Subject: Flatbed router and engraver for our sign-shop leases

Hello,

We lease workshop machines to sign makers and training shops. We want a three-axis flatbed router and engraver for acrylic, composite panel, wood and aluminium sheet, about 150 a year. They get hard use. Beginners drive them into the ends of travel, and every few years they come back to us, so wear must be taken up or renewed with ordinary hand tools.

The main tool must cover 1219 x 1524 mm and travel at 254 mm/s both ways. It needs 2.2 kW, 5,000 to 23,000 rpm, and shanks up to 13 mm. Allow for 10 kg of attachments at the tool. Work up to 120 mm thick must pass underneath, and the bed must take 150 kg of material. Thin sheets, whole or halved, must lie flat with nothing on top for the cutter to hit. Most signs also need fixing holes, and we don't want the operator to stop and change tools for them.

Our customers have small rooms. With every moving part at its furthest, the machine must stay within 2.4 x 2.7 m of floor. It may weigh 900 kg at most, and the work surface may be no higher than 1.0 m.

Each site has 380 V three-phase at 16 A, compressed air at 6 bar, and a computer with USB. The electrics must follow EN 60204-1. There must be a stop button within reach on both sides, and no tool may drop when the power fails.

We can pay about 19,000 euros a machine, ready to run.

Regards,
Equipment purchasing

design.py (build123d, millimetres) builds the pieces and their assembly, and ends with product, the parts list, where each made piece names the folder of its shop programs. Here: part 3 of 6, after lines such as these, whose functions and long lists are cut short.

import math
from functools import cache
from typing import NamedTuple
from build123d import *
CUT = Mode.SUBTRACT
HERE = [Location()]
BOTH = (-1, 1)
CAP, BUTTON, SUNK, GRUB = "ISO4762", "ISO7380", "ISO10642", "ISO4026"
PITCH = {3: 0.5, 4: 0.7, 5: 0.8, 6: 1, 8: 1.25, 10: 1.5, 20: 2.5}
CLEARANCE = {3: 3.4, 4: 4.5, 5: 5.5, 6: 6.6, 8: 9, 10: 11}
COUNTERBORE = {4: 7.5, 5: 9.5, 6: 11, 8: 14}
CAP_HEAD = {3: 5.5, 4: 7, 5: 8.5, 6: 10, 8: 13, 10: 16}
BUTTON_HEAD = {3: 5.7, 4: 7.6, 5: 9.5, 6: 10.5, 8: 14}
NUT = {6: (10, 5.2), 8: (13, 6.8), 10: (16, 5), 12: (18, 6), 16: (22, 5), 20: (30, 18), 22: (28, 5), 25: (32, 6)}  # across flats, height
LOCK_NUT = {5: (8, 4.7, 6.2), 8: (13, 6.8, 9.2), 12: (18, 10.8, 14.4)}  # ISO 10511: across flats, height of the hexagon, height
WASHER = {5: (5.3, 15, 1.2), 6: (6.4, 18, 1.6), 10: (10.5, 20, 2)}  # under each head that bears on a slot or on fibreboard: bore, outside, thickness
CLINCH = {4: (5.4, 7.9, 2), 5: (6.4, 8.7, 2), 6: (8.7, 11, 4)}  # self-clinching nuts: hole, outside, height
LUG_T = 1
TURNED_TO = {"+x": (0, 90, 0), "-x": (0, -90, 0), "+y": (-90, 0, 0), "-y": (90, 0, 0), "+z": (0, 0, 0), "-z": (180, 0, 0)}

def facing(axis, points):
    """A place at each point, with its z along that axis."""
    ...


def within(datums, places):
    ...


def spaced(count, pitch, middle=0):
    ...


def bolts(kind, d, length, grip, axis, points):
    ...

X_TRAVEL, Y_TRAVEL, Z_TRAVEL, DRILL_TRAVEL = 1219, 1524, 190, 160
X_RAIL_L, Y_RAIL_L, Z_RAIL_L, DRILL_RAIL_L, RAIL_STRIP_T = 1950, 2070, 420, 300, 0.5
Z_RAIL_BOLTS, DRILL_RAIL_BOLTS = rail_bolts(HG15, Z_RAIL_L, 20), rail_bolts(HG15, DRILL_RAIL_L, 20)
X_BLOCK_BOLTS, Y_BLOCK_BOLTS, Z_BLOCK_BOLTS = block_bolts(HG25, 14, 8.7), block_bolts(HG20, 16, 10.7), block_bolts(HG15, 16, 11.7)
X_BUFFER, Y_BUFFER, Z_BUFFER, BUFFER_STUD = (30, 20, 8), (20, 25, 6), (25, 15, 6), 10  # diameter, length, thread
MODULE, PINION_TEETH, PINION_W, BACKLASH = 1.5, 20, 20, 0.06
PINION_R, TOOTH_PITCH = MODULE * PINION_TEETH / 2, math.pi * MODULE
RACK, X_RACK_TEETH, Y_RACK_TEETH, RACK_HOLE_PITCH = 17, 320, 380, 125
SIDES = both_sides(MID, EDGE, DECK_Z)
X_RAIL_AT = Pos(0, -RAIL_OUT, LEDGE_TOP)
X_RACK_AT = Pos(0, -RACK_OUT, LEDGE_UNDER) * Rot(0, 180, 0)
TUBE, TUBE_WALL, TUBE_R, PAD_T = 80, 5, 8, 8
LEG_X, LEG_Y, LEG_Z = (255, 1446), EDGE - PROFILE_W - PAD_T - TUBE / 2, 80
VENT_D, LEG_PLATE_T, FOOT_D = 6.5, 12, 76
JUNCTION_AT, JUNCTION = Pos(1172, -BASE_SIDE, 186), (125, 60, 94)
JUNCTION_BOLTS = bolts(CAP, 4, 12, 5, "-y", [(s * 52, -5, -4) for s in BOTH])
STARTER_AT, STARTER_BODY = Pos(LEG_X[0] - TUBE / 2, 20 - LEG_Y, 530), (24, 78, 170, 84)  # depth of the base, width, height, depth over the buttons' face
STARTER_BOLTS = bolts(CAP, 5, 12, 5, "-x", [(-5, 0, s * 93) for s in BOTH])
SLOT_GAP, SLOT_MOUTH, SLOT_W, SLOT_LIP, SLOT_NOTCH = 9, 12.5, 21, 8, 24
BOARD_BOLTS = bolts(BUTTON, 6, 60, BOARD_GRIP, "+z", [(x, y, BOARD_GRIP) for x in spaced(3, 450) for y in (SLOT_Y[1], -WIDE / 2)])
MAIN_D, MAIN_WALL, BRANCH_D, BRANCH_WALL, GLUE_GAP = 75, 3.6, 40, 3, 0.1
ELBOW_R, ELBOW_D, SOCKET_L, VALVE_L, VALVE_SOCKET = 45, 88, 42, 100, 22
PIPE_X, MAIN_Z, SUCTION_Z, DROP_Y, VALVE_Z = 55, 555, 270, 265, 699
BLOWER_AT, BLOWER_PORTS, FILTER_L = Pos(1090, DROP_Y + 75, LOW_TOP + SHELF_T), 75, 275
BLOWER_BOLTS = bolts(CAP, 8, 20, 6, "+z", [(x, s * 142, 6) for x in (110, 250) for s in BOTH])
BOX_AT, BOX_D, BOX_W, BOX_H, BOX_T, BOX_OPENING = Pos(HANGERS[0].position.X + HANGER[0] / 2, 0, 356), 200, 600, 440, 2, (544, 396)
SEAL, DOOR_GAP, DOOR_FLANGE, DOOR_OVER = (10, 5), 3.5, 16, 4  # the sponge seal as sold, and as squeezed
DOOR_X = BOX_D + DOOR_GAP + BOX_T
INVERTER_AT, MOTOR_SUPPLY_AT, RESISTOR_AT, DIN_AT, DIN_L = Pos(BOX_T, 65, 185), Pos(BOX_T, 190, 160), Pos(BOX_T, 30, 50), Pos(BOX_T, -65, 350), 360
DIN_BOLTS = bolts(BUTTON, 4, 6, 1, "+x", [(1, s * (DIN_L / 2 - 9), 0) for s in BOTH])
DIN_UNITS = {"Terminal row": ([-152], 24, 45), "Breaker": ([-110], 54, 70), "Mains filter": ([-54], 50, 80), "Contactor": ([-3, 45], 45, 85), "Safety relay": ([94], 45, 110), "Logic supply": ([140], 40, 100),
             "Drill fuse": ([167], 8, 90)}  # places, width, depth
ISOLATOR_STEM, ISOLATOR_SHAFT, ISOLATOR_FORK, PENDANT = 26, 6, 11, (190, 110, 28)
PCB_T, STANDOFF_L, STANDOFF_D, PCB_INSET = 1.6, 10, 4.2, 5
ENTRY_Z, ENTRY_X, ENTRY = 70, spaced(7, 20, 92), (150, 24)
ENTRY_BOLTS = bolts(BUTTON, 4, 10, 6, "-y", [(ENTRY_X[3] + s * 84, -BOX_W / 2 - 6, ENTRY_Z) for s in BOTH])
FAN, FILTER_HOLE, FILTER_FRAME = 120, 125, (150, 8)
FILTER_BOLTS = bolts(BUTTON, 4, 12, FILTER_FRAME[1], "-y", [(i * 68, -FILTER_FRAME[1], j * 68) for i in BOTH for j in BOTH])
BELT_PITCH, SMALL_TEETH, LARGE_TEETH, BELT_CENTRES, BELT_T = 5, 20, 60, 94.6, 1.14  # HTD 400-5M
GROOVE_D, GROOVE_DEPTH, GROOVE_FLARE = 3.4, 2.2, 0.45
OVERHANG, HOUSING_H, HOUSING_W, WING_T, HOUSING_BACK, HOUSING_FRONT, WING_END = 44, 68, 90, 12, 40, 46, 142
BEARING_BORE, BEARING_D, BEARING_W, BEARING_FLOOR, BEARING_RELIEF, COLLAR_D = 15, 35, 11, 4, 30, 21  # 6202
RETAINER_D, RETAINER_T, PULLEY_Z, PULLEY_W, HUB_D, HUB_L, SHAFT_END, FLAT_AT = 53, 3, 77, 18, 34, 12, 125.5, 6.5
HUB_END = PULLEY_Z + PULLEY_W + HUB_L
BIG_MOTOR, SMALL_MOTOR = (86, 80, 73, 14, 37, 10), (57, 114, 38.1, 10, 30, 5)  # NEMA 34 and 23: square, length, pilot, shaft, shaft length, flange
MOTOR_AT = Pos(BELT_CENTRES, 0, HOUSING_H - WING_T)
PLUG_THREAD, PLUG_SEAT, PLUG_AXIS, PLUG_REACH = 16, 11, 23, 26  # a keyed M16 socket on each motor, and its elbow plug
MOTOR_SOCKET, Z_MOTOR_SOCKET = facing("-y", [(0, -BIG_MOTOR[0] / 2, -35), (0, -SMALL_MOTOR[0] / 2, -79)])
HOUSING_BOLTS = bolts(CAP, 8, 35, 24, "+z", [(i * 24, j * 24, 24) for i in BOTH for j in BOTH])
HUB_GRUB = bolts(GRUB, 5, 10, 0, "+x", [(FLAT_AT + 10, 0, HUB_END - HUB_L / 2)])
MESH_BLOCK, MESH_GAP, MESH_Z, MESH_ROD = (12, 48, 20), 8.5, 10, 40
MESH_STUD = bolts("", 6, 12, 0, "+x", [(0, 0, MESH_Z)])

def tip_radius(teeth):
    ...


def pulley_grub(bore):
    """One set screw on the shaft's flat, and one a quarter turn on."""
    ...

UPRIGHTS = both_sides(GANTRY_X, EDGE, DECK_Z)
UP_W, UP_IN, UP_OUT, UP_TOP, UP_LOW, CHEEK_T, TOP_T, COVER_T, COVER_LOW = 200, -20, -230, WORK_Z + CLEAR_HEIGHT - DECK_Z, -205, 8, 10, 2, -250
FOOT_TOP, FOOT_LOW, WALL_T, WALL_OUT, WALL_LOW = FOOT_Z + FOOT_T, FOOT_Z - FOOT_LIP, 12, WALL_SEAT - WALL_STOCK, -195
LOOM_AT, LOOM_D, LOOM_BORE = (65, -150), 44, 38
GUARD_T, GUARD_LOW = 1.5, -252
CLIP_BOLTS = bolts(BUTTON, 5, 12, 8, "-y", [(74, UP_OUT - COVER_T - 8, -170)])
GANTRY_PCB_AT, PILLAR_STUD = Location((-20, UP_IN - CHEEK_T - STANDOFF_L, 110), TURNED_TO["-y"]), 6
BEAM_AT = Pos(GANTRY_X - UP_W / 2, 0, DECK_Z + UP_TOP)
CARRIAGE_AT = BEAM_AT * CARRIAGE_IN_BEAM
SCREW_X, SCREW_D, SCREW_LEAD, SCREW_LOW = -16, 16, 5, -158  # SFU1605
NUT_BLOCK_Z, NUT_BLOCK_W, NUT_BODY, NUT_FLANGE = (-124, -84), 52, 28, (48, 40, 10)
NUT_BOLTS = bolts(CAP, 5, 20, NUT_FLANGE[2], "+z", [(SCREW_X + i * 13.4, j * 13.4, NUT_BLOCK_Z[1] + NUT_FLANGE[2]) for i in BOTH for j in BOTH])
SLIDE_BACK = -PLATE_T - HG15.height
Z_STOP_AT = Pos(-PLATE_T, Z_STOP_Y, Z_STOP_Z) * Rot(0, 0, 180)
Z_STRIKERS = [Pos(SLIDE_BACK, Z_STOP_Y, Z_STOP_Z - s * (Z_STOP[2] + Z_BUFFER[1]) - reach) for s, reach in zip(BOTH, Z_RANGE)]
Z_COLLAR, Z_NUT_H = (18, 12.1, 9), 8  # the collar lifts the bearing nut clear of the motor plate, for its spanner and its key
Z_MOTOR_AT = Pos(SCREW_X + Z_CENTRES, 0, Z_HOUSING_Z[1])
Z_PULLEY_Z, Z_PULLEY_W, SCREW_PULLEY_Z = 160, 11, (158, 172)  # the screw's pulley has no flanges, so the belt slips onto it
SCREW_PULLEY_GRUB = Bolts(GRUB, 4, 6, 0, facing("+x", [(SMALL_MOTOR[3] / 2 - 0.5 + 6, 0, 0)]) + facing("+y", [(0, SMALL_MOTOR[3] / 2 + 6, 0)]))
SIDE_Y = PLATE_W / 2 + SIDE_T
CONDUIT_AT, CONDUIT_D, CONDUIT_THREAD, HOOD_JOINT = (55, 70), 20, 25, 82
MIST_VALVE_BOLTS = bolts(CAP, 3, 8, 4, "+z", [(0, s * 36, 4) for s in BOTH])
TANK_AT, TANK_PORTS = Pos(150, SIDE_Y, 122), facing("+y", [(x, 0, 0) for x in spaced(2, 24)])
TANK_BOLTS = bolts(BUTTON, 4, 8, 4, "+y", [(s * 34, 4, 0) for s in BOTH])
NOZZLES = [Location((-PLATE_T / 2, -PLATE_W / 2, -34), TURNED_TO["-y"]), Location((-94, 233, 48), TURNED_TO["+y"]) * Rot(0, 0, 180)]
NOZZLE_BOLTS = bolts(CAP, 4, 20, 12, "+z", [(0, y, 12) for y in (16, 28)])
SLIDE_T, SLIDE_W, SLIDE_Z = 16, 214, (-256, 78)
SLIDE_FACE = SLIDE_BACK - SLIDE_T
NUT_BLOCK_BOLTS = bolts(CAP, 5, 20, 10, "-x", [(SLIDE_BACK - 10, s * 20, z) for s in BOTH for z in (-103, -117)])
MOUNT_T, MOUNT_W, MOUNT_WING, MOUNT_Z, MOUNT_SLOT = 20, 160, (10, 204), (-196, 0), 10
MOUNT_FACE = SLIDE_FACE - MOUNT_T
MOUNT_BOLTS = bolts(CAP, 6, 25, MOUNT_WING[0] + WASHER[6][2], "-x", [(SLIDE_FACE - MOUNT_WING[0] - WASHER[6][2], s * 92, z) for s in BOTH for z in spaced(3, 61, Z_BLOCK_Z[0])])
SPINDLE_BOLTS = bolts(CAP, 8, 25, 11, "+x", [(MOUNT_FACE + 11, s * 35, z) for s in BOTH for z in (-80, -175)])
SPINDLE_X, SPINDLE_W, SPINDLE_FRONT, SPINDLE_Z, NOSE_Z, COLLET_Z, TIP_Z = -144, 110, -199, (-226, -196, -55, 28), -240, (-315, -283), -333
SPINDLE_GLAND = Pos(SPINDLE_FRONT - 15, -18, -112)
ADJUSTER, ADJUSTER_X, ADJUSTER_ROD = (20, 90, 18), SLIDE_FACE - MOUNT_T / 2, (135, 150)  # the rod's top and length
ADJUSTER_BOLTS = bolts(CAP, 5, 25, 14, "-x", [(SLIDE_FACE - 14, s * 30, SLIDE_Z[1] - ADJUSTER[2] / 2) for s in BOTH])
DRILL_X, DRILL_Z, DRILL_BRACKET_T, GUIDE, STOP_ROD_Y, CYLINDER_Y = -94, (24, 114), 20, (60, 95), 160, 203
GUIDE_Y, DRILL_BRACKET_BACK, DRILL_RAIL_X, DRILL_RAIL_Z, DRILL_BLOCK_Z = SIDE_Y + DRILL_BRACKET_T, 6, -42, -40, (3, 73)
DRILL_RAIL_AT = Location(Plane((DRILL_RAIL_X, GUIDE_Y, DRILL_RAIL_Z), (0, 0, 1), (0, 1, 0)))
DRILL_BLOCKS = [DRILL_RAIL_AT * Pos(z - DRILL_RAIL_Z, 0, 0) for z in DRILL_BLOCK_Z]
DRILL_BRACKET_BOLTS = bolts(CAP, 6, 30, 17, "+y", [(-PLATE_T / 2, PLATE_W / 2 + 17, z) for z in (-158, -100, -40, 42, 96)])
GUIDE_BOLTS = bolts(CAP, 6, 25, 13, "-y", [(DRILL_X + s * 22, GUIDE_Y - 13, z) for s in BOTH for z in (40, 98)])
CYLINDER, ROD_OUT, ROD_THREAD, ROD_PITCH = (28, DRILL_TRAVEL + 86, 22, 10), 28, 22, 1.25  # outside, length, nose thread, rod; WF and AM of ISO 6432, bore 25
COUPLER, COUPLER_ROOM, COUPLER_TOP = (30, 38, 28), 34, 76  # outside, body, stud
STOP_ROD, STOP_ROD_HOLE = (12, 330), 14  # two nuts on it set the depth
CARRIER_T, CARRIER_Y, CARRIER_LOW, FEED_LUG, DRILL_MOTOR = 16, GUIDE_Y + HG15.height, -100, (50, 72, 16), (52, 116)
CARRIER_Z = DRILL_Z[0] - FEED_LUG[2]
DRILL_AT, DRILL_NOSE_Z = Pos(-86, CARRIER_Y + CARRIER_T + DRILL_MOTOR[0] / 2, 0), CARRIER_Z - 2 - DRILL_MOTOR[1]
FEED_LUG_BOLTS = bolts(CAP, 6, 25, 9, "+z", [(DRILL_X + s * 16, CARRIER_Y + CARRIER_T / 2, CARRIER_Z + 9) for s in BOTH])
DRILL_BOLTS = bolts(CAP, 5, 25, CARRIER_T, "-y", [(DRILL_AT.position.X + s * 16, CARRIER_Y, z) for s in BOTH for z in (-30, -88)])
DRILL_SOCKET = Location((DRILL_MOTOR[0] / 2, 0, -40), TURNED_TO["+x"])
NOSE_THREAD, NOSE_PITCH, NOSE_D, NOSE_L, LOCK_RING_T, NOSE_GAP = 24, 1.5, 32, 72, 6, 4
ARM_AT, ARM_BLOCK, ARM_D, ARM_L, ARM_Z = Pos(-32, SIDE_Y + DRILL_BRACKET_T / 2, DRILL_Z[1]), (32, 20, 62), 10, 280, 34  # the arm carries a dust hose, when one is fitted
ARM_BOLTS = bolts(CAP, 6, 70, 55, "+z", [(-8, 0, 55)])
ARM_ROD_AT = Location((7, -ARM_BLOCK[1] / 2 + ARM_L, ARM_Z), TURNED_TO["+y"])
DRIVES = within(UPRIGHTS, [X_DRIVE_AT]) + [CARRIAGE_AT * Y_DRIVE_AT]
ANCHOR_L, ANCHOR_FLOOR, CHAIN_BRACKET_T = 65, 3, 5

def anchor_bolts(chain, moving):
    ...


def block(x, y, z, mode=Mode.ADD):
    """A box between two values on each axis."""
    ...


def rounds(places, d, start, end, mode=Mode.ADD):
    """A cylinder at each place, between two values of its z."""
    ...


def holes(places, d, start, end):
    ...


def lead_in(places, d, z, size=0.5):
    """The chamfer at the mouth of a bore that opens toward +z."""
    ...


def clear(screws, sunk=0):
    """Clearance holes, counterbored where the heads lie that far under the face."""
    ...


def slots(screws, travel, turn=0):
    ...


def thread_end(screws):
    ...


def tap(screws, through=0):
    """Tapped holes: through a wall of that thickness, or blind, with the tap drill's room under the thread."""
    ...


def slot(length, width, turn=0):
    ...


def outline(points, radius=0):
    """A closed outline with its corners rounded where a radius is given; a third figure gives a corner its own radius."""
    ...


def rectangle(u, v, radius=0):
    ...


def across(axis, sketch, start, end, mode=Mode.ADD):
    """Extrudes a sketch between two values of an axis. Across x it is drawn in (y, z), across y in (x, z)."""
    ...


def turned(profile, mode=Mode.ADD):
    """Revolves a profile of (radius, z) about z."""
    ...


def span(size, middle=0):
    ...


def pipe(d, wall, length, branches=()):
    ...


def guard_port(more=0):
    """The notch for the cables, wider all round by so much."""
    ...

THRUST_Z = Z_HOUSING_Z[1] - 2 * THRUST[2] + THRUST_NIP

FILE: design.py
def make_nut_block():
    """Joins the ball nut to the slide."""
    with BuildPart() as piece:
        block((SLIDE_BACK, 6), span(NUT_BLOCK_W), NUT_BLOCK_Z)
        holes([Pos(SCREW_X, 0, 0)], NUT_BODY + 0.05, *NUT_BLOCK_Z)
        lead_in([Pos(SCREW_X, 0, 0)], NUT_BODY + 0.05, NUT_BLOCK_Z[1])
        tap(NUT_BOLTS)
        tap(NUT_BLOCK_BOLTS)
    return piece.part


ADJUSTER_BOLT = bolts("", 8, ADJUSTER_ROD[1] - ADJUSTER_ROD[0], 0, "+z", [(ADJUSTER_X, 0, MOUNT_Z[1])])


def make_spindle_plate():
    with BuildPart() as plate:
        block((MOUNT_FACE, SLIDE_FACE), span(MOUNT_W), MOUNT_Z)
        block((SLIDE_FACE - MOUNT_WING[0], SLIDE_FACE), span(MOUNT_WING[1]), MOUNT_Z)
        slots(MOUNT_BOLTS, MOUNT_SLOT)
        clear(SPINDLE_BOLTS, MOUNT_T)
        tap(ADJUSTER_BOLT)
    return plate.part


def make_adjuster_block():
    with BuildPart() as piece:
        block((SLIDE_FACE - ADJUSTER[0], SLIDE_FACE), span(ADJUSTER[1]), (SLIDE_Z[1] - ADJUSTER[2], SLIDE_Z[1]))
        clear(ADJUSTER_BOLTS, ADJUSTER[0])
        holes([Pos(ADJUSTER_X, 0, SLIDE_Z[1])], CLEARANCE[8], -ADJUSTER[2], 0)
    return piece.part


# ================================================================ drilling head
def make_drill_bracket():
    front, neck, low = DRILL_X - GUIDE[0] / 2, DRILL_RAIL_X - 18, DRILL_RAIL_Z - DRILL_RAIL_L / 2
    with BuildPart() as bracket:
        across("y", outline([(front, DRILL_Z[0]), (neck, DRILL_Z[0], 12), (neck, low), (DRILL_BRACKET_BACK, low), (DRILL_BRACKET_BACK, DRILL_Z[1]), (front, DRILL_Z[1])]), SIDE_Y, GUIDE_Y)
        clear(DRILL_BRACKET_BOLTS, DRILL_BRACKET_T)
        clear(GUIDE_BOLTS, DRILL_BRACKET_T)
        tap(DRILL_RAIL_BOLTS.laid_on(DRILL_RAIL_AT), DRILL_BRACKET_T)
        tap(ARM_BOLTS.laid_on(ARM_AT))
    return bracket.part


STOP_ROD_AT, CYLINDER_AT = Pos(DRILL_X, STOP_ROD_Y, DRILL_Z[1]), Pos(DRILL_X, CYLINDER_Y, DRILL_Z[1])


def make_drill_guide():
    height = DRILL_Z[1] - DRILL_Z[0]
    with BuildPart() as guide:
        across("z", rectangle(span(GUIDE[0], DRILL_X), (GUIDE_Y, GUIDE_Y + GUIDE[1]), 4), *DRILL_Z)
        holes([STOP_ROD_AT], STOP_ROD_HOLE, -height, 0)
        holes([CYLINDER_AT], COUPLER_ROOM, -height, -CYLINDER[2])
        holes([CYLINDER_AT], CYLINDER[2], -height, 0)  # M22 x 1.5, the nose of an ISO 6432 cylinder
        tap(GUIDE_BOLTS)
        tap(NOZZLE_BOLTS.laid_on(NOZZLES[1]))
    return guide.part


def make_drill_carrier():
    front, (neck, back), top = DRILL_X - FEED_LUG[0] / 2, span(40, DRILL_RAIL_X), DRILL_BLOCK_Z[1] + 23
    with BuildPart() as carrier:
        across("y", outline([(front, CARRIER_LOW), (back, CARRIER_LOW), (back, top), (neck, top), (neck, CARRIER_Z, 6.5), (front, CARRIER_Z)], 3), CARRIER_Y, CARRIER_Y + CARRIER_T)
        clear(Z_BLOCK_BOLTS.laid_on(*DRILL_BLOCKS), CARRIER_T)
        clear(DRILL_BOLTS)
        tap(FEED_LUG_BOLTS)
    return carrier.part


def make_feed_lug():
    """Joins the carrier to the piston rod's coupler and to the stop rod."""
    with BuildPart() as lug:
        across("z", rectangle(span(FEED_LUG[0], DRILL_X), (STOP_ROD_Y - 12, STOP_ROD_Y - 12 + FEED_LUG[1]), 4), CARRIER_Z, DRILL_Z[0])
        clear(FEED_LUG_BOLTS, FEED_LUG[2])
        holes([Pos(DRILL_X, CYLINDER_Y, CARRIER_Z)], CYLINDER[3], 0, FEED_LUG[2])  # M10 x 1.25
        holes([Pos(DRILL_X, STOP_ROD_Y, CARRIER_Z)], STOP_ROD[0], 0, FEED_LUG[2])  # M12
    return lug.part


NOSE_PROFILE = [(8, -NOSE_L), (NOSE_D / 2, 14 - NOSE_L), (NOSE_D / 2, -0.5), (NOSE_D / 2 - 0.5, 0)]
NOSE_ROOM, NOSE_TAPPED, NOSE_MOUTH, CHIP_HOLE_D, CHIP_HOLE_Z = 54, 24, 9, 9, -47


def make_depth_nose():
    """Rides on the sheet, and is set by its M24 x 1.5 thread."""
    with BuildPart() as nose:
        turned([(0, -NOSE_L)] + NOSE_PROFILE + [(0, 0)])
        holes(HERE, NOSE_MOUTH, -NOSE_L, 0)
        holes(HERE, NOSE_THREAD - NOSE_PITCH, -NOSE_ROOM, 0)
        holes(HERE, NOSE_THREAD, -NOSE_TAPPED, 0)
        holes(facing("+x", [(0, 0, CHIP_HOLE_Z)]), CHIP_HOLE_D, *span(NOSE_D))  # lets the chips out, and takes a tommy bar
    return nose.part


def make_lock_ring():
    return pipe(NOSE_D + 4, (NOSE_D + 4 - NOSE_THREAD) / 2, LOCK_RING_T)


def make_hose_arm_block():
    with BuildPart() as piece:
        block(span(ARM_BLOCK[0]), span(ARM_BLOCK[1]), (0, ARM_BLOCK[2]))
        clear(ARM_BOLTS, ARM_BLOCK[2])
        holes([ARM_ROD_AT], ARM_D, -ARM_L, 0)  # M10
    return piece.part


# ================================================================ standard parts
LUG_L = 16


def hexagon(flats):
    with BuildSketch(mode=Mode.PRIVATE) as sketch:
        RegularPolygon(flats / 2, 6, major_radius=False)
    return sketch.sketch


@cache
def make_screw(kind, d, length):
    r, lead = d / 2, min(0.12 * d, 0.6)
    if kind == CAP:
        top, head = d, [(r, 0), (CAP_HEAD[d] / 2, 0), (CAP_HEAD[d] / 2, 0.9 * d), (CAP_HEAD[d] / 2 - 0.09 * d, d)]
    elif kind == BUTTON:
        top, rim = 0.55 * d, BUTTON_HEAD[d] / 2
        head = [(r, 0), (rim, 0), (rim, 0.15 * top), (0.9 * rim, 0.4 * top), (0.42 * rim, top)]
    else:
        top, head = 0, [(r, -0.62 * d), (1.12 * d, 0)] if kind == SUNK else [(r, 0)]
    with BuildPart() as screw:
        turned([(0, -length), (r - lead, -length), (r, lead - length)] + head + [(0, top)])
        across("z", hexagon((0.8 if kind == CAP else 0.5 if kind == GRUB else 0.62) * d), top - (0.55 if kind == CAP else 0.35) * d, top, CUT)
    return screw.part


@cache
def make_nut(d):
    with BuildPart() as nut:
        across("z", hexagon(NUT[d][0]), 0, NUT[d][1])
        holes(HERE, d, 0, NUT[d][1])
    return nut.part


def make_lock_nut(d):
    flats, body, height = LOCK_NUT[d]
    with BuildPart() as nut:
        across("z", hexagon(flats), 0, body)
        turned([(0, body), (0.47 * flats, body), (0.4 * flats, height), (0, height)])
        holes(HERE, d, 0, height)
    return nut.part


@cache
def make_clinch_nut(d):
    hole, outside, height = CLINCH[d]
    with BuildPart() as nut:
        turned([(d / 2, -0.9), (hole / 2, -0.9), (hole / 2, 0), (outside / 2, 0), (outside / 2, height), (d / 2, height)])
    return nut.part


def make_bearing_nut():
    """RN12; its own set screw locks it."""
    with BuildPart() as nut:
        rounds(HERE, 21.5, 0, Z_NUT_H)
        block(span(19), span(19), (0, Z_NUT_H), Mode.INTERSECT)
        holes(HERE, 12, 0, Z_NUT_H)
    return nut.part


def make_pillar():
    with BuildPart() as pillar:
        across("z", hexagon(5.5), 0, STANDOFF_L)
        rounds(HERE, 3, -PILLAR_STUD, 0)
        holes(HERE, 3, STANDOFF_L - PILLAR_STUD, STANDOFF_L)
    return pillar.part


def make_earth_lug():
    with BuildPart() as lug:
        rounds(HERE, 10, -LUG_T, 0)
        block((0, 10), span(5), (-LUG_T, 0))
        rounds(facing("+x", [(0, 0, 2.5 - LUG_T + 0.5)]), 5, 8, LUG_L)
        block((8, LUG_L), span(2), (-LUG_T, 0))
        holes(HERE, 5.3, -LUG_T, 0)
    return lug.part


def make_pin(d, length):
    with BuildPart() as pin:
        turned([(0, 0), (d / 2 - 0.6, 0), (d / 2, 0.6), (d / 2, length - 0.6), (d / 2 - 0.6, length), (0, length)])
    return pin.part


def make_studding(d, length):
    with BuildPart() as rod:
        rounds(HERE, d, -length, 0)
    return rod.part


def make_ring(bore, outside, width):
    return pipe(outside, (outside - bore) / 2, width)


def make_inner_ring():
    r, edge = BEARING_BORE / 2, 0.6
    with BuildPart() as ring:
        turned([(r, edge), (r + edge, 0), (10.7, 0), (10.7, BEARING_W), (r + edge, BEARING_W), (r, BEARING_W - edge)])
    return ring.part


def make_tube_plug(w, h, wall):
    bore = (w - 2 * wall, h - 2 * wall)
    with BuildPart() as plug:
        across("x", rectangle(span(w), span(h), TUBE_R), 0, 4)
        across("x", rectangle(*[span(size + 0.08) for size in bore], 6), -16, 0)  # its ribs as squeezed
        across("x", rectangle(*[span(size - 6) for size in bore], 3), -16, 0, CUT)
    return plug.part


def make_buffer(d, length, stud):
    with BuildPart() as buffer:
        turned([(0, -BUFFER_STUD), (stud / 2, -BUFFER_STUD), (stud / 2, 0), (d / 2, 0), (d / 2, length, 2), (0, length)])
    return buffer.part


def make_sensor(length):
    with BuildPart() as sensor:
        turned([(0, 0), (6, 0), (6, length - 8), (4, length - 8), (4, length), (0, length)])
    return sensor.part


FOOT_STUD = LEG_Z + 25


def make_levelling_foot():
    with BuildPart() as foot:
        turned([(0, 0), (FOOT_D / 2, 0), (FOOT_D / 2, 8, 3), (16, 18), (16, 28), (10, 28), (10, FOOT_STUD), (0, FOOT_STUD)])
    return foot.part


T_NUT = (18, 11.7, 7)  # DIN 508, for a slot of 12: square, neck, and the height of each


def make_t_nut():
    square, neck, height = T_NUT
    with BuildPart() as nut:
        block(span(square), span(square), (-SLOT_LIP - height, -SLOT_LIP))
        block(span(square), span(neck), (-SLOT_LIP, height - SLOT_LIP))
        holes(HERE, BOARD_BOLTS.d, -SLOT_LIP - height, 0)
    return nut.part


def rail_section(guide, play=0):
    half, top = guide.rail_w / 2 + play, guide.rail_h + play
    waist = half - 0.12 * guide.rail_w
    side = [(half, 0), (half, 0.3 * top), (waist, 0.42 * top), (waist, 0.58 * top), (half, 0.7 * top), (half, 0.88 * top), (half - 0.08 * top, top)]
    return outline(side + [(-y, z) for y, z in side[::-1]])


def rail_strip(guide, length, mode):
    block(span(length), span(COUNTERBORE[guide.rail_thread] + 2), (guide.rail_h - RAIL_STRIP_T, guide.rail_h), mode)


def make_rail(guide, length, screws):
    with BuildPart() as rail:
        across("x", rail_section(guide), *span(length))
        rail_strip(guide, length, CUT)
        holes(screws.places, guide.hole, -screws.grip, 0)
        holes(screws.places, COUNTERBORE[screws.d], 0, guide.rail_h)
    return rail.part


def make_rail_strip(guide, length):
    """Covers a rail's screws, and keeps chips from the blocks' wipers."""
    with BuildPart() as strip:
        rail_strip(guide, length, Mode.ADD)
    return strip.part


def make_guide_block(guide, screws):
    with BuildPart() as piece:
        block(span(0.7 * guide.length), span(guide.width), (guide.gap, guide.height))
        block(span(guide.length), span(guide.width - 1.5), (guide.gap, guide.height - 1))  # end caps with wipers
        across("x", rail_section(guide, 0.05), *span(guide.length), CUT)
        holes(screws.places, screws.d, -screws.grip - guide.depth, -screws.grip)
    return piece.part


def make_rack(teeth, screws):
    lean, line = math.tan(math.radians(20)), RACK - MODULE
    root_half, tip_half = TOOTH_PITCH / 4 - 1.25 * MODULE * lean, TOOTH_PITCH / 4 + MODULE * lean
    floor, half = line - 1.25 * MODULE, teeth * TOOTH_PITCH / 2
    edge = [p for x in spaced(teeth, TOOTH_PITCH) for p in ((x - TOOTH_PITCH / 2 + root_half, floor), (x - TOOTH_PITCH / 2 + tip_half, RACK), (x + TOOTH_PITCH / 2 - tip_half, RACK), (x + TOOTH_PITCH / 2 - root_half, floor))]
    with BuildPart() as rack:
        across("y", outline([(half, floor), (half, 0), (-half, 0), (-half, floor)] + edge), *span(RACK))
        clear(screws, RACK)
    return rack.part


# ================================================================ drives
def motor_socket(place):
    """A round socket with its key."""
    rounds([place], PLUG_THREAD, 0, PLUG_SEAT)
    holes([place], PLUG_THREAD - 4, 2, PLUG_SEAT)
    rounds([place * Pos(PLUG_THREAD / 2 - 2, 0, 0)], 2, 0, PLUG_SEAT - 1)


def make_motor_plug():
    """Its cable leaves along x."""
    with BuildPart() as plug:
        turned([(PLUG_THREAD / 2, 2), (10, 2), (10, 14), (9, 14), (9, PLUG_AXIS + 9, 3), (0, PLUG_AXIS + 9), (0, PLUG_SEAT), (PLUG_THREAD / 2, PLUG_SEAT)])
        rounds(facing("+x", [(0, 0, PLUG_AXIS)]), 14, 0, PLUG_REACH)
    return plug.part


def make_motor_body(size, screws, socket):
    square, length, pilot, shaft, _, flange = size
    with BuildPart() as motor:
        across("z", rectangle(span(square), span(square), 4), -length, 0)
        for i in BOTH:
            for j in BOTH:  # room for the nuts behind the flange, and for their socket
                inner = abs(screws.places[0].position.X) - 1.5 * screws.d
                across("z", rectangle(sorted((i * inner, i * square)), sorted((j * inner, j * square)), screws.d), -length, -flange, CUT)
        rounds(HERE, pilot, 0, 1.6)
        holes(HERE, shaft + 0.2, -30, 2)
        holes(screws.places, screws.d + (0.5 if screws.d > 5 else 0.2), -screws.grip - flange, -screws.grip)
        motor_socket(socket)
    return motor.part


def make_motor_shaft(size):
    d, length = size[3:5]
    with BuildPart() as shaft:
        turned([(0, -29), (d / 2, -29), (d / 2, length - 0.5), (d / 2 - 0.5, length), (0, length)])
        block((d / 2 - 0.5, d), span(d), (8, length), CUT)
    return shaft.part


def pulley_teeth(teeth):
    """The HTD 5M form: round grooves that flare out to the rim."""
    r = tip_radius(teeth)
    with BuildSketch(mode=Mode.PRIVATE) as sketch:
        Circle(r)
        with PolarLocations(r - GROOVE_DEPTH + GROOVE_D / 2, teeth):
            Circle(GROOVE_D / 2, mode=CUT)
        fillet([v for v in sketch.vertices() if abs(math.hypot(v.X, v.Y) - r) < 0.01], GROOVE_FLARE)
    return sketch.sketch.rotate(Axis.Z, 180 / teeth)


def make_small_pulley(bore, width):
    with BuildPart() as pulley:
        turned([(0, -10), (12.5, -10), (12.5, -1), (18, -1), (18, 0), (0, 0)])
        across("z", pulley_teeth(SMALL_TEETH), 0, width)
        rounds(HERE, 36, width, width + 1)
        holes(HERE, bore, -10, width + 1)
        holes(pulley_grub(bore).places, 5, -7, 4)
    return pulley.part


def make_large_pulley():
    with BuildPart() as pulley:
        across("z", pulley_teeth(LARGE_TEETH), PULLEY_Z, PULLEY_Z + PULLEY_W)
        rounds(HERE, HUB_D, PULLEY_Z, HUB_END)
        holes(HERE, BEARING_BORE, PULLEY_Z, HUB_END)
        holes(HOUSING_BOLTS.places, 15, 0, HUB_END)  # the key reaches the housing's screws through these
        holes(HUB_GRUB.places, HUB_GRUB.d, -HUB_GRUB.length - 1, 2)
    return pulley.part


def make_screw_pulley():
    width = SCREW_PULLEY_Z[1] - SCREW_PULLEY_Z[0]
    with BuildPart() as pulley:
        across("z", pulley_teeth(SMALL_TEETH), *span(width))
        holes(HERE, SMALL_MOTOR[3], *span(width))
        holes(SCREW_PULLEY_GRUB.places, SCREW_PULLEY_GRUB.d, -SCREW_PULLEY_GRUB.length - 1, 6)
    return pulley.part


def make_belt(teeth, centres, width):
    def loop(extra):
        a, b = tip_radius(teeth) + extra, tip_radius(SMALL_TEETH) + extra
        u = (a - b) / centres
        v = math.sqrt(1 - u * u)
        with BuildSketch(mode=Mode.PRIVATE) as sketch:
            with BuildLine():
                first = ThreePointArc((a * u, a * v), (-a, 0), (a * u, -a * v))
                second = ThreePointArc((centres + b * u, -b * v), (centres + b, 0), (centres + b * u, b * v))
                Line(first @ 1, second @ 0)
                Line(second @ 1, first @ 0)
            make_face()
        return sketch.sketch

    with BuildPart() as belt:
        across("z", loop(BELT_T), 1, 1 + width)
        across("z", loop(0), 1, 1 + width, CUT)
    return belt.part


SCREW_THREAD_END, SCREW_TOP = SCREW_PULLEY_Z[0], SCREW_PULLEY_Z[1] + 1


def make_ball_screw():
    r, top = SCREW_D / 2, SCREW_TOP
    with BuildPart() as screw:
        turned([(0, SCREW_LOW), (r - 1, SCREW_LOW), (r, SCREW_LOW + 1), (r, THRUST_Z), (6, THRUST_Z), (6, SCREW_THREAD_END), (5, SCREW_THREAD_END), (5, top), (0, top)])
        block(span(10), (4.5, 6), (SCREW_THREAD_END + 1, top), CUT)
    return screw.part


def make_ball_nut():
    low = NUT_BLOCK_Z[1]
    with BuildPart() as nut:
        rounds(HERE, NUT_FLANGE[0], low, low + NUT_FLANGE[2])
        block(span(NUT_FLANGE[1]), span(NUT_FLANGE[0]), (low, low + NUT_FLANGE[2]), Mode.INTERSECT)
        rounds(HERE, NUT_BODY, low - 32, low)
        holes(HERE, SCREW_D + 0.1, low - 32, low + NUT_FLANGE[2])
        clear(NUT_BOLTS.seen_from(Pos(SCREW_X, 0, 0)))
    return nut.part


SPINDLE_AT, SPINDLE_SHAFT_D, CUTTER_D = Pos(SPINDLE_X, 0, 0), 26, 4


def make_spindle_body():
    end, low, cowl, top = SPINDLE_Z
    with BuildPart() as spindle:
        across("z", rectangle((SPINDLE_FRONT, MOUNT_FACE), span(SPINDLE_W), 6), low, cowl)
        across("z", rectangle((SPINDLE_FRONT + 2, MOUNT_FACE - 6), span(SPINDLE_W - 4), 8), end, low)
        across("z", rectangle((SPINDLE_FRONT - 3, MOUNT_FACE - 0.5), span(SPINDLE_W + 8), 5), cowl, top)  # fan cowl
        fillet(spindle.edges().group_by(Axis.Z)[-1], 3)
        across("x", rectangle(span(84), (-190, -114), 5), SPINDLE_FRONT - 14, SPINDLE_FRONT)  # terminal box and its lid
        across("x", rectangle(span(88), (-192, -112), 6), SPINDLE_FRONT - 29, SPINDLE_FRONT - 14)
        rounds(facing("-x", [(SPINDLE_FRONT - 29, s * 36, z) for s in BOTH for z in (-184, -120)]), 7, 0, 1.5)  # the lid's screws
        rounds([SPINDLE_GLAND], 24, -2, 16)
        holes([SPINDLE_GLAND], 9.2, 0, 16)
        rounds(facing("-x", [(SPINDLE_FRONT - 3, -38, 14)]), 12, 0, 3)
        for y in spaced(9, 10):  # fan grille
            block(span(84 - abs(y), SPINDLE_X), span(5, y), (top - 3, top), CUT)
        holes([SPINDLE_AT], SPINDLE_SHAFT_D + 0.2, end, low + 40)
        holes(SPINDLE_BOLTS.places, SPINDLE_BOLTS.d, -thread_end(SPINDLE_BOLTS), -SPINDLE_BOLTS.grip)
    return spindle.part


def make_spindle_nose():
    with BuildPart() as nose:
        turned([(SPINDLE_SHAFT_D / 2 + 0.1, NOSE_Z), (42, NOSE_Z), (48, NOSE_Z + 5), (48, SPINDLE_Z[0]), (SPINDLE_SHAFT_D / 2 + 0.1, SPINDLE_Z[0])])
    return nose.part


def make_spindle_shaft():
    """With its ER20 collet and nut."""
    r, (low, high) = SPINDLE_SHAFT_D / 2, COLLET_Z
    with BuildPart() as shaft:
        turned([(0, low), (13, low), (17.5, low + 4), (17.5, high - 14), (16, high - 13), (16, high - 10), (17.5, high - 9), (17.5, high), (r, high), (r, SPINDLE_Z[1] + 39), (0, SPINDLE_Z[1] + 39)])
        for s in BOTH:  # spanner flats
            block(span(SPINDLE_SHAFT_D), (s * 10.5, s * r), (high + 8, high + 22), CUT)
        holes(HERE, CUTTER_D, low, low + 22)
    return shaft.part


def make_cutter(tip, top):
    with BuildPart() as cutter:
        turned([(0, tip), (0.2, tip), (CUTTER_D / 2, tip + 6), (CUTTER_D / 2, top), (0, top)])
        block((0, CUTTER_D), span(CUTTER_D), (tip, tip + 10), CUT)
    return cutter.part

PISTON_Z, ROD_END = DRILL_TRAVEL + 50, -ROD_OUT - ROD_THREAD


def make_cylinder():
    outside, length, thread, rod = CYLINDER
    with BuildPart() as cylinder:
        turned([(rod / 2 + 0.05, -22), (thread / 2, -22), (thread / 2, 0), (outside / 2 + 1, 0), (outside / 2 + 1, 24), (outside / 2, 24), (outside / 2, length - 24), (outside / 2 + 1, length - 24),
                (outside / 2 + 1, length), (0, length), (0, PISTON_Z), (12.5, PISTON_Z), (12.5, PISTON_Z - DRILL_TRAVEL - 14), (rod / 2 + 0.05, PISTON_Z - DRILL_TRAVEL - 14)])
    return cylinder.part


def make_piston_rod():
    with BuildPart() as rod:
        turned([(0, ROD_END), (CYLINDER[3] / 2, ROD_END), (CYLINDER[3] / 2, PISTON_Z - 14), (12.45, PISTON_Z - 14), (12.45, PISTON_Z), (0, PISTON_Z)])
    return rod.part


def make_cylinder_switch():
    """Strapped to the barrel, where the piston's magnet stands when the drill is up."""
    r, middle = CYLINDER[0] / 2, PISTON_Z - 7
    with BuildPart() as switch:
        rounds(HERE, 2 * r + 1.6, *span(8, middle))
        block((r, r + 7), span(6), span(28, middle))
        holes(HERE, 2 * r, *span(8, middle))
    return switch.part


COUPLER_GRIP = COUPLER_TOP - DRILL_Z[1] - ROD_END


def make_coupler():
    (d, body, stud), r = COUPLER, CYLINDER[3] / 2
    with BuildPart() as coupler:
        turned([(0, -body - stud), (r, -body - stud), (r, -body), (d / 2, -body), (d / 2, -16), (9.5, -14), (9.5, 0), (0, 0)])
        holes(HERE, 2 * r, -COUPLER_GRIP - 3, 0)
    return coupler.part


DRILL_COLLAR = 30
DRILL_TIP = DRILL_NOSE_Z - LOCK_RING_T - NOSE_GAP - NOSE_L - 2


def make_drill_motor():
    with BuildPart() as motor:
        across("z", rectangle(span(DRILL_MOTOR[0]), span(DRILL_MOTOR[0]), 5), DRILL_NOSE_Z, DRILL_NOSE_Z + DRILL_MOTOR[1])
        rounds(HERE, NOSE_THREAD, DRILL_NOSE_Z - DRILL_COLLAR, DRILL_NOSE_Z)
        holes(HERE, 12.2, DRILL_NOSE_Z - DRILL_COLLAR, DRILL_NOSE_Z + 30)
        holes(DRILL_BOLTS.seen_from(DRILL_AT).places, DRILL_BOLTS.d, -thread_end(DRILL_BOLTS), -DRILL_BOLTS.grip)
        motor_socket(DRILL_SOCKET)
    return motor.part


def make_drill_shaft():
    """With its ER11 collet and nut."""
    low = DRILL_NOSE_Z - 56
    with BuildPart() as shaft:
        turned([(0, low), (7, low), (9.5, low + 3), (9.5, low + 16), (6, low + 16), (6, DRILL_NOSE_Z + 29), (0, DRILL_NOSE_Z + 29)])
        holes(HERE, CUTTER_D, low, low + 18)
    return shaft.part


NOZZLE_PATHS = [[(0, 0, 14), (0, -10, 30), (2, -36, 48), (4, -46, 90), (6, -32, 128), (6, -6, 124), (-4, -8, 94), (-16, -40, 62), (-14, -82, 26), (-10, -124, 8), (-6, -160, 14)],
                [(0, 0, 14), (0, -6, 50), (-6, -14, 100), (-12, -18, 150), (-16, -36, 200), (-18, -70, 240), (-18, -90, 256)]]


def make_nozzle(path):
    """A mixing block and a jointed hose of ball-and-socket beads, with a tapered tip."""
    line = Edge.make_spline([Vector(p) for p in path])
    count = round(line.length / 15)
    joints = [line.position_at(k / count) for k in range(count + 1)]
    with BuildPart() as nozzle:
        block(span(16), (-9, 34), (0, NOZZLE_BOLTS.grip))
        rounds(HERE, 11, 0, path[0][2] + 3)
        for a, b in zip(joints, joints[1:]):
            last, pitch = b is joints[-1], (b - a).length
            bead = [(0, -2), (4.5, -2), (7.5, 3), (8.5, 7), (7, 11), (1.5, 42), (0, 42)] if last else [(0, -2), (4.5, -2), (8, 3), (8.5, 7), (6, 11), (5.2, pitch + 1), (0, pitch + 1)]
            seat = Plane(a, z_dir=b - a)
            revolve(seat.location * (Plane.XZ * outline(bead)), Axis(a, b - a))
        clear(NOZZLE_BOLTS)
    return nozzle.part


def make_mist_tank():
    """A head with its needle valve and two ports through the carriage's side, and a bowl that unscrews downward."""
    axis = [Pos(0, 34, 0)]
    with BuildPart() as tank:
        across("y", rectangle(span(80), span(24), 3), 0, 4)
        across("z", rectangle(span(52), (0, 60), 4), -14, 14)
        rounds(axis, 56, -92, -14)
        holes(axis, 51, -89, -14)
        rounds(axis, 14, 14, 24)
        rounds(TANK_PORTS, 11, -12, 0)
        clear(TANK_BOLTS)
    return tank.part


def make_solenoid_valve():
    with BuildPart() as valve:
        block(span(22), span(82), (0, 4))
        block(span(22), (-28, 6), (0, 26))
        block(span(20), (6, 29), (0, 22))
        clear(MIST_VALVE_BOLTS)
    return valve.part


# ================================================================ cable chains
def make_link(chain, pin=True, socket=True):
    """Pins at the origin and sockets a pitch on; the lids butt when it is straight and at its tightest bend. An anchor lacks one of the two ends."""
    pitch, half, wall = chain.pitch, chain.height / 2, chain.wall
    back = half * math.tan(math.radians(chain.bend / 2))
    first, last = 0 if pin else pitch - ANCHOR_L, pitch if socket else ANCHOR_L
    with BuildPart() as link:
        across("y", outline([(first + 0.1, -half), (last - 0.1, -half), (last - 0.1, 0), (last - 0.1 - back, half), (first + 0.1 + back, half), (first + 0.1, 0)]), *span(chain.width))
        floor = (ANCHOR_FLOOR - half, half) if not pin else (-half, half - ANCHOR_FLOOR) if not socket else span(chain.height - 5)
        block((first, last), span(chain.width - 2 * wall), floor, CUT)
        if pin and socket:
            block(span(3, pitch / 2), span(chain.width - 2 * wall), (-half, 1 - half), CUT)
        for axis, s in (("-y", -1), ("+y", 1)):
            here, there = (facing(axis, [(x, s * (chain.width / 2 - wall), 0)]) for x in (0, pitch))
            if pin:
                holes(here, chain.height - 5, wall / 2 - 0.1, wall)
                rounds(here, chain.height - 5.6, 0, wall / 2 - 0.1)
                rounds(here, chain.height / 4, 0, wall - 0.3)
            if socket:
                holes(there, chain.height - 5, 0, wall / 2 + 0.1)
                rounds(there, chain.height - 5.6, wall / 2 + 0.1, wall)
                holes(there, chain.height / 4 + 0.4, 0, wall)
        if not pin:
            clear(anchor_bolts(chain, False).laid_on(Pos(pitch, 0, 0)))
        if not socket:
            clear(anchor_bolts(chain, True))
    return link.part


# ================================================================ vacuum fittings
def make_elbow():
    """Sockets along +x and +z."""
    bend, bore = Axis((ELBOW_R, 0, ELBOW_R), (0, 1, 0)), MAIN_D - 2 * MAIN_WALL
    with BuildPart() as elbow:
        with BuildSketch(Plane.YZ.offset(ELBOW_R)):
            Circle(ELBOW_D / 2 - 1.5)
            Circle(bore / 2, mode=CUT)
        revolve(axis=bend, revolution_arc=90)
        ends = facing("+x", [(0, 0, 0)]) + HERE
        rounds(ends, ELBOW_D, ELBOW_R, ELBOW_R + SOCKET_L)
        holes(ends, MAIN_D + GLUE_GAP, ELBOW_R, ELBOW_R + SOCKET_L)
    return elbow.part


def make_saddle():
    """Goes round the main along y, with a socket for a riser on top."""
    with BuildPart() as saddle:
        rounds(facing("+y", [(0, 0, 0)]), ELBOW_D, *span(56))
        rounds(HERE, BRANCH_D + 10, 0, ELBOW_R + VALVE_SOCKET)
        holes(facing("+y", [(0, 0, 0)]), MAIN_D + GLUE_GAP, *span(56))
        holes(HERE, BRANCH_D + GLUE_GAP, ELBOW_R, ELBOW_R + VALVE_SOCKET)
        holes(HERE, BRANCH_D - 2 * BRANCH_WALL, 0, ELBOW_R)
    return saddle.part


STEM = facing("-x", [(0, 0, 0)])


def make_valve_body():
    half = VALVE_L / 2
    with BuildPart() as valve:
        turned([(15, -half), (25, -half), (25, -26), (30, -20), (30, 20), (25, 26), (25, half), (15, half)])
        rounds(STEM, 22, 20, 58)
        holes(STEM, 14.1, 0, 58)
        add(Solid.make_sphere(22.05), mode=CUT)
        holes(HERE + facing("-z", [(0, 0, 0)]), BRANCH_D + GLUE_GAP, half - VALVE_SOCKET, half)
    return valve.part


def make_valve_handle():
    """With its stem and ball."""
    with BuildPart() as handle:
        Sphere(22)
        rounds(STEM, 14, 15, 66)
        across("x", outline([(-8, -40), (8, -40), (15, 0), (8, 40), (-8, 40), (-15, 0)], 6), -80, -64)
        holes(HERE, 30, -22, 22)
    return handle.part


def make_vacuum_filter():
    """An in-line canister with its gauge and relief valve."""
    with BuildPart() as can:
        along = facing("+x", [(0, 0, 0)])
        rounds(along, ELBOW_D, 0, FILTER_L)
        rounds(along, 160, SOCKET_L + 8, FILTER_L - SOCKET_L - 8)
        rounds([Pos(95, 0, 0)], 44, 0, 135)
        rounds([Pos(180, 0, 0)], 12, 0, 100)
        rounds(facing("-y", [(180, 0, 122)]), 50, -10, 10)
        holes(along, MAIN_D - 2 * MAIN_WALL, 0, FILTER_L)
        holes(along, 154, SOCKET_L + 11, FILTER_L - SOCKET_L - 11)
        for start in (0, FILTER_L - SOCKET_L):
            holes(along, MAIN_D + GLUE_GAP, start, start + SOCKET_L)
    return can.part


def make_blower():
    """A side-channel blower: motor, finned ring and two silencers."""
    axis, ports = facing("+x", [(0, 0, 178)]), facing("+x", [(0, s * BLOWER_PORTS, SUCTION_Z - BLOWER_AT.position.Z) for s in BOTH])
    with BuildPart() as blower:
        block((80, 330), span(310), (0, 6))
        rounds(ports, ELBOW_D - 2, 0, 300)
        rounds(axis, 168, 30, 280)
        rounds(axis, 310, 285, 380)
        rounds(axis, 220, 275, 392)
        block((275, 380), span(236), (6, 110))
        block((110, 200), span(90), (250, 305))
        with Locations(*[axis[0] * Rot(0, 0, 15 * k) * Pos(0, 0, 332) for k in range(12)]):
            Box(332, 4, 80)
        holes(ports, MAIN_D + GLUE_GAP, 0, SOCKET_L)
        holes(ports, MAIN_D - 2 * MAIN_WALL, 0, 340)
        holes(facing("+y", [(320, 0, ports[0].position.Z)]), 50, *span(2 * BLOWER_PORTS))
        clear(BLOWER_BOLTS)
    return blower.part


# ================================================================ switchgear and panel fittings
def make_junction_box():
    w, depth, h = JUNCTION
    with BuildPart() as box:
        across("y", rectangle(span(w - 2), span(h - 2), 10), -depth + 14, 0)
        across("y", rectangle(span(w), span(h), 11), -depth, -depth + 14)
        fillet(box.edges().group_by(Axis.Y)[0], 3)
        holes(facing("+z", [(x, -26, h / 2 - 1) for x in spaced(3, 30)]), 20, -1, 0)  # knock-outs
        holes(facing("-x", [(1 - w / 2, -26, z) for z in spaced(2, 34)]), 20, -1, 0)
        clear(JUNCTION_BOLTS, depth)
    return box.part


def make_starter_base():
    depth, w, h, _ = STARTER_BODY
    with BuildPart() as base:
        across("x", rectangle(span(w), span(h), 6), -depth, 0)
        across("x", rectangle(span(24), span(h + 32), 5), -5, 0)
        clear(STARTER_BOLTS)
    return base.part


def make_starter_cover():
    depth, w, h, face = STARTER_BODY
    with BuildPart() as cover:
        across("y", outline([(-depth, -h / 2), (-depth, h / 2), (14 - face, h / 2, 8), (12 - face, 52), (-face, 42, 4), (-face, -70, 4), (10 - face, -76), (12 - face, -h / 2, 5)]), *span(w))
        holes([Pos(-depth - 19, 0, h / 2)], 24, -1, 0)  # knock-out
    return cover.part


def make_disc(d, height):
    with BuildPart() as disc:
        turned([(0, 0), (d / 2, 0), (d / 2, height, 1), (0, height)])
    return disc.part


def make_button(d, height):
    with BuildPart() as button:
        turned([(0, 0), (d / 2 - 4, 0), (d / 2 - 4, height - 6), (d / 2, height - 6), (d / 2, height, 3), (0, height)])
    return button.part


def make_module(size, screws):
    """A boxed drive or supply, with a foot at each end, fins and a row of terminals."""
    depth, w, h = size
    upright = abs(screws.places[0].position.Z) > 1
    with BuildPart() as module:
        block((0, depth), span(w), span(h))
        block((0, screws.grip), span(w + 24 * (not upright)), span(h + 24 * upright))
        for y in spaced(int(w / 9), 8):
            block((depth - 3, depth), span(4, y), (0, h / 2 - 8), CUT)
        block((depth - 10, depth), span(w - 10), (-h / 2, 14 - h / 2), CUT)
        clear(screws)
    return module.part


def make_din_rail():
    """EN 60715, 35 x 7.5."""
    side = [(0, 13.5), (6.5, 13.5), (6.5, 17.5), (7.5, 17.5), (7.5, 12.5), (1, 12.5)]
    with BuildPart() as rail:
        across("y", outline(side + [(x, -z) for x, z in side[::-1]]), *span(DIN_L))
        clear(DIN_BOLTS)
    return rail.part


def make_din_unit(width, depth):
    with BuildPart() as unit:
        block((3, 0.7 * depth), span(width), span(88))
        block((3, depth), span(width), span(45))
        block((3, 6.5), span(width), span(34), CUT)
        block((6.5, 7.5), span(width), span(35), CUT)
    return unit.part


def make_cable_entry():
    with BuildPart() as entry:
        across("y", rectangle(span(ENTRY[0] + 32, ENTRY_X[3]), span(ENTRY[1] + 14, ENTRY_Z), 5), -BOX_W / 2 - 6, -BOX_W / 2)
        holes(facing("-y", [(x, -BOX_W / 2, ENTRY_Z) for x in ENTRY_X]), 11, 0, 6)
        clear(ENTRY_BOLTS)
    return entry.part


def make_filter(fan):
    """A louvred frame over a filter mat, with the fan behind it or without; -y is outward."""
    (size, t), depth, axis = FILTER_FRAME, 43 if fan else 12, facing("+y", [(0, 0, 0)])
    with BuildPart() as unit:
        across("y", rectangle(span(size), span(size), 6), -t, 0)
        across("y", rectangle(span(FILTER_HOLE - 1), span(FILTER_HOLE - 1), 8), 0, depth)
        for z in spaced(9, 12.5):
            across("x", outline([(-t, z - 6), (0, z), (0, z + 7), (-t, z + 1)]), *span(FAN - 8), CUT)
        holes(axis, FAN - 6, 0, depth)
        if fan:
            rounds(axis, 44, depth - 24, depth - 1)
            with Locations(*[axis[0] * Rot(0, 0, 36 * k) * Pos(0, 0, depth - 12) for k in range(5)]):
                Box(FAN - 4, 3, 18)
        clear(FILTER_BOLTS)
    return unit.part


def make_door_seal():
    width, t = SEAL
    with BuildPart() as seal:
        for more, mode in ((width + 1, Mode.ADD), (1, CUT)):
            across("x", rectangle(span(BOX_OPENING[0] + 2 * more), span(BOX_OPENING[1] + 2 * more, BOX_H / 2), 6 + more), DOOR_X - BOX_T - t, DOOR_X - BOX_T, mode)
    return seal.part


def make_pendant():
    """Keypad and display; it jogs, zeroes, starts and holds the machine."""
    h, w, t = PENDANT
    with BuildPart() as pendant:
        across("z", rectangle(span(h), span(w), 12), 0, t)
        fillet(pendant.edges().group_by(Axis.Z)[-1], 4)
        across("z", rectangle(span(36, -60), span(84), 2), t - 1, t, CUT)
        with Locations(*[(x, y, t) for x in spaced(6, 19, 26) for y in spaced(4, 22)]):
            Box(14, 17, 2)
    return pendant.part


def make_fitting(thread, behind, front):
    """A panel fitting: a threaded stem behind the panel, and a turned shape of (radius, z) in front."""
    with BuildPart() as fitting:
        turned([(0, -behind), (thread / 2, -behind), (thread / 2, 0)] + front + [(0, front[-1][1])])
    return fitting.part


def make_gland():
    with BuildPart() as gland:
        add(make_fitting(16, 10, [(7.6, 0), (7.6, 5.5), (10, 5.5), (10, 19), (7.6, 25)]))
        across("z", hexagon(19), 0, 3.5)
        holes(HERE, 10.2, -10, 25)
    return gland.part


def make_conduit_gland():
    with BuildPart() as gland:
        add(make_fitting(CONDUIT_THREAD, 10, [(15, 0), (15, 14), (12, 20)]))
        holes(HERE, CONDUIT_D + 0.2, -10, 20)
    return gland.part


def make_isolator():
    """A lockable door handle; its fork takes the breaker's shaft as the door shuts."""
    with BuildPart() as handle:
        add(make_fitting(22, ISOLATOR_STEM, [(32, 0), (32, 6), (20, 8), (20, 14)]))
        across("z", rectangle(span(62), span(14), 6), 14, 34)
        block(span(ISOLATOR_SHAFT + 0.6), span(22), (-ISOLATOR_STEM, ISOLATOR_FORK - ISOLATOR_STEM), CUT)
    return handle.part


def make_isolator_shaft():
    with BuildPart() as shaft:
        block(span(ISOLATOR_SHAFT), span(ISOLATOR_SHAFT), (DIN_AT.position.X + DIN_UNITS["Breaker"][2] - DOOR_X, ISOLATOR_FORK - ISOLATOR_STEM - 2))
    return shaft.part


def make_edge_grommet(length, width, t):
    """Lines a slot in a sheet of that thickness."""
    with BuildPart() as grommet:
        for more, z in ((4, (0, 1.5)), (0, (-t, 0)), (2, (-t - 1, -t))):
            across("z", slot(length + more, width + more), *z)
        across("z", slot(length - 4, width - 4), -t - 1, 1.5, CUT)
    return grommet.part


def make_port_strip():
    """Lines the notch of the near guard."""
    near_face = WALL_OUT - GUARD_T
    with BuildPart() as strip:
        for more, y in ((2, (near_face - 1.5, near_face)), (0, (near_face, WALL_OUT)), (2, (WALL_OUT, WALL_OUT + 1.5))):
            across("y", guard_port(more), *y)
        across("y", guard_port(-2), near_face - 1.5, WALL_OUT + 1.5, CUT)
    return strip.part


def make_grommet(hole, bore, t):
    r = hole / 2
    with BuildPart() as grommet:
        turned([(bore / 2, -t - 1.5), (r, -t - 1.5), (r + 1, -t), (r, -t), (r, 0), (r + 2, 0), (r + 1.5, 1.5), (bore / 2, 1.5)])
    return grommet.part


def make_gauge_case():
    with BuildPart() as gauge:
        add(make_fitting(22, 22, [(28, 0), (28, 9), (25, 9), (25, 5)]))
        rounds(HERE, 6, 5, 8)
        with Locations(Rot(0, 0, 50) * Pos(6, 0, 7.4)):
            Box(32, 2.5, 1.2)
    return gauge.part


def make_gauge_dial():
    with BuildPart() as dial:
        rounds(HERE, 50, 5, 6.5)
        holes(HERE, 6, 5, 6.5)
        with Locations(*[Rot(0, 0, 27 * k - 45) * Pos(21, 0, 6.5) for k in range(11)]):
            Box(5, 1, 0.8, mode=CUT)
    return dial.part


def make_selector():
    with BuildPart() as selector:
        add(make_fitting(22, 24, [(17, 0), (17, 7), (14, 10)]))
        across("z", outline([(-14, -6), (24, -4), (24, 4), (-14, 6)], 3), 10, 28)
    return selector.part


def make_regulator_knob():
    with BuildPart() as knob:
        turned([(0, 24), (5, 24), (5, 10), (16, 10), (16, 22), (14.5, 40, 3), (0, 40)])
        holes([Rot(0, 0, 30 * k) * Pos(16, 0, 0) for k in range(12)], 4, 18, 40)
    return knob.part


COIL_AT, COIL_TURNS, COIL_PITCH = Pos(92, UP_OUT - 24, -182) * Rot(0, 14, 0), 26, 8


def make_coiled_lead():
    clip, hang = CLIP_BOLTS.places[0].position, COIL_AT.position
    rings = [p for k in range(COIL_TURNS) for p in ((6, -COIL_PITCH * k), (10, -COIL_PITCH * k - 2), (10, -COIL_PITCH * k - 5), (6, -COIL_PITCH * k - 7))]
    with BuildPart() as lead:
        revolve(COIL_AT * (Plane.XZ * outline([(0, 0)] + rings + [(0, rings[-1][1])])), Axis(hang, Plane(COIL_AT).z_dir))
        block((clip.X - 8, hang.X + 6), (clip.Y, clip.Y + CLIP_BOLTS.grip), (hang.Z - 2, clip.Z + 8))
        block((clip.X + 8, hang.X + 6), (hang.Y - 8, clip.Y), (hang.Z - 2, clip.Z + 8))
        clear(CLIP_BOLTS)
    return lead.part


def make_sheet(length, width, thickness):
    with BuildPart() as sheet:
        block((0, length), (0, width), (0, thickness))
    return sheet.part


# ================================================================ parts list
PIECES, PLACES = {}, {}
BLACK, GREY, DARK, SILVER, STEEL = "#1f2126 paint", "#3c3e44 paint", "#2c2d31 plastic", "aluminium", "steel"
PIPE_GREY, RED, YELLOW, PALE = "#4a4d55 plastic", "#c0281e plastic", "#f2cf1d plastic", "#d9d6cf plastic"
S235, DC01, AL6061, AL6063, AL5052 = "mild steel S235", "steel DC01", "aluminium 6061-T6", "aluminium 6063-T6", "aluminium 5052-H32"


def listed(name, shape, places, entry):
    PIECES[name], PLACES[name] = entry, list(places)
    return [place * shape for place in PLACES[name]]


def made(name, shape, places, material, finish, **more):
    return listed(name, shape, places, {"folder": name.lower().replace(" ", "_"), "material": material, "finish": finish, **more})


def bought(name, shape, places, sold_as, material=None, finish=None, grams=None, threads=None, **more):
    entry = {"bought": sold_as, "material": material, "finish": finish, "grams": grams, "threads": threads, **more}
    return listed(name, shape, places, {key: value for key, value in entry.items() if value})


def screws(name, *sets):
    kind, d, length = sets[0][:3]
    return bought(name, make_screw(kind, d, length), [place for s in sets for place in s.places], f"{kind} M{d}x{length}")


def clinch_nuts(name, t, *sets):
    return bought(name, make_clinch_nut(sets[0].d), [place for s in sets for place in s.behind(t)], f"CLINCH M{sets[0].d}")


def lock_nuts(name, screws, t):
    return bought(name, make_lock_nut(screws.d), screws.behind(t), f"ISO10511 M{screws.d}")


def washers(name, screws):
    size = WASHER[screws.d]
    return bought(name, make_ring(*size), lifted(screws.places, -size[2]), f"ISO7089 M{screws.d}" if size[1] == 2 * screws.d else f"large washer {size[0]} x {size[1]} x {size[2]}, zinc-plated", STEEL, "zinc steel")


def buffers(name, size, places):
    d, length, stud = size
    return bought(name, make_buffer(*size), places, f"rubber buffer {d} x {length}, M{stud}", "rubber", "black rubber", round(d * d * length / 600), [thread(True, stud, PITCH[stud], 0, -BUFFER_STUD)])


def rail_strips(name, guide, length, places):
    return bought(name, make_rail_strip(guide, length), places, f"self-adhesive cover strip for a rail of {guide.rail_w}, {length} long", "stainless steel 304", "chrome")


def plugs(name, places):
    return bought(name, make_motor_plug(), places, "keyed elbow plug M16 x 0.75, 8 A", "zinc", "chrome", 35, [thread(False, PLUG_THREAD, 0.75, 2, PLUG_SEAT)])


def socket_thread(place):
    return [thread(True, PLUG_THREAD, 0.75, 0, PLUG_SEAT, place)]


def thread(male, d, pitch, start, end, place=Location()):
    return {"male": male, "d": d, "pitch": pitch, "from": list((place * Pos(0, 0, start)).position), "to": list((place * Pos(0, 0, end)).position)}


def tapped(s, depth=0):
    return [thread(False, s.d, PITCH[s.d], -s.grip, -s.grip - depth if depth else -thread_end(s), place) for place in s.places]


def positioned(screws, z, zone):
    """The position tolerance of each screw's hole, named by the point of its axis at that z."""
    return {"features": [{"at": list(place.position), "position": zone} for place in lifted(screws.places, z)]}


def grub_threads(bore):
    return [thread(False, 5, PITCH[5], 3, -5, place) for place in pulley_grub(bore).places]


def stem(d, behind):
    return [thread(True, d, 1 if d == 12 else 1.5, 0, -behind)]


def lifted(places, z):
    return [place * Pos(0, 0, z) for place in places]


def on_carriage(*places):
    return within([CARRIAGE_AT], places or HERE)


def on_beam(*places):
    return within([BEAM_AT], places or HERE)


def in_box(*places):
    return within([BOX_AT], places or HERE)


def near(*places):
    return within(UPRIGHTS[:1], places or HERE)


X_RAILS, X_RACKS = within(SIDES, [X_RAIL_AT]), within(SIDES, [X_RACK_AT])
MOTORS = within(DRIVES, [MOTOR_AT])
MOTOR_BODIES = MOTORS[:2] + [MOTORS[2] * Rot(0, 0, 180)]
MOTOR_PLUGS = [motor * MOTOR_SOCKET * Rot(0, 0, turn) for motor, turn in zip(MOTOR_BODIES, (180, 180, 90))]
Z_PLUG, DRILL_PLUG = CARRIAGE_AT * Z_MOTOR_AT * Z_MOTOR_SOCKET * Rot(0, 0, 90), CARRIAGE_AT * DRILL_AT * DRILL_SOCKET
MESH_ROD_AT = Location((MESH_ROD - MESH_STUD.length, 0, MESH_Z), TURNED_TO["+x"])
MESH_NUTS = facing("+x", [(x, 0, MESH_Z) for x in (MESH_GAP - NUT[6][1], MESH_GAP + MESH_BLOCK[0])])
LOOM_BUSHES = [upright * Location((s * LOOM_AT[0], LOOM_AT[1], UP_TOP - TOP_T), TURNED_TO["-z"]) for upright, s in zip(UPRIGHTS, (1, -1))]
Z_STOPS, COUPLER_AT = on_carriage(Z_STOP_AT, *Z_STRIKERS), CARRIAGE_AT * Pos(DRILL_X, CYLINDER_Y, COUPLER_TOP)
BEARING_Z = (BEARING_FLOOR, HOUSING_H - BEARING_W)
BALL_SCREW_AT = CARRIAGE_AT * Pos(SCREW_X, 0, 0)
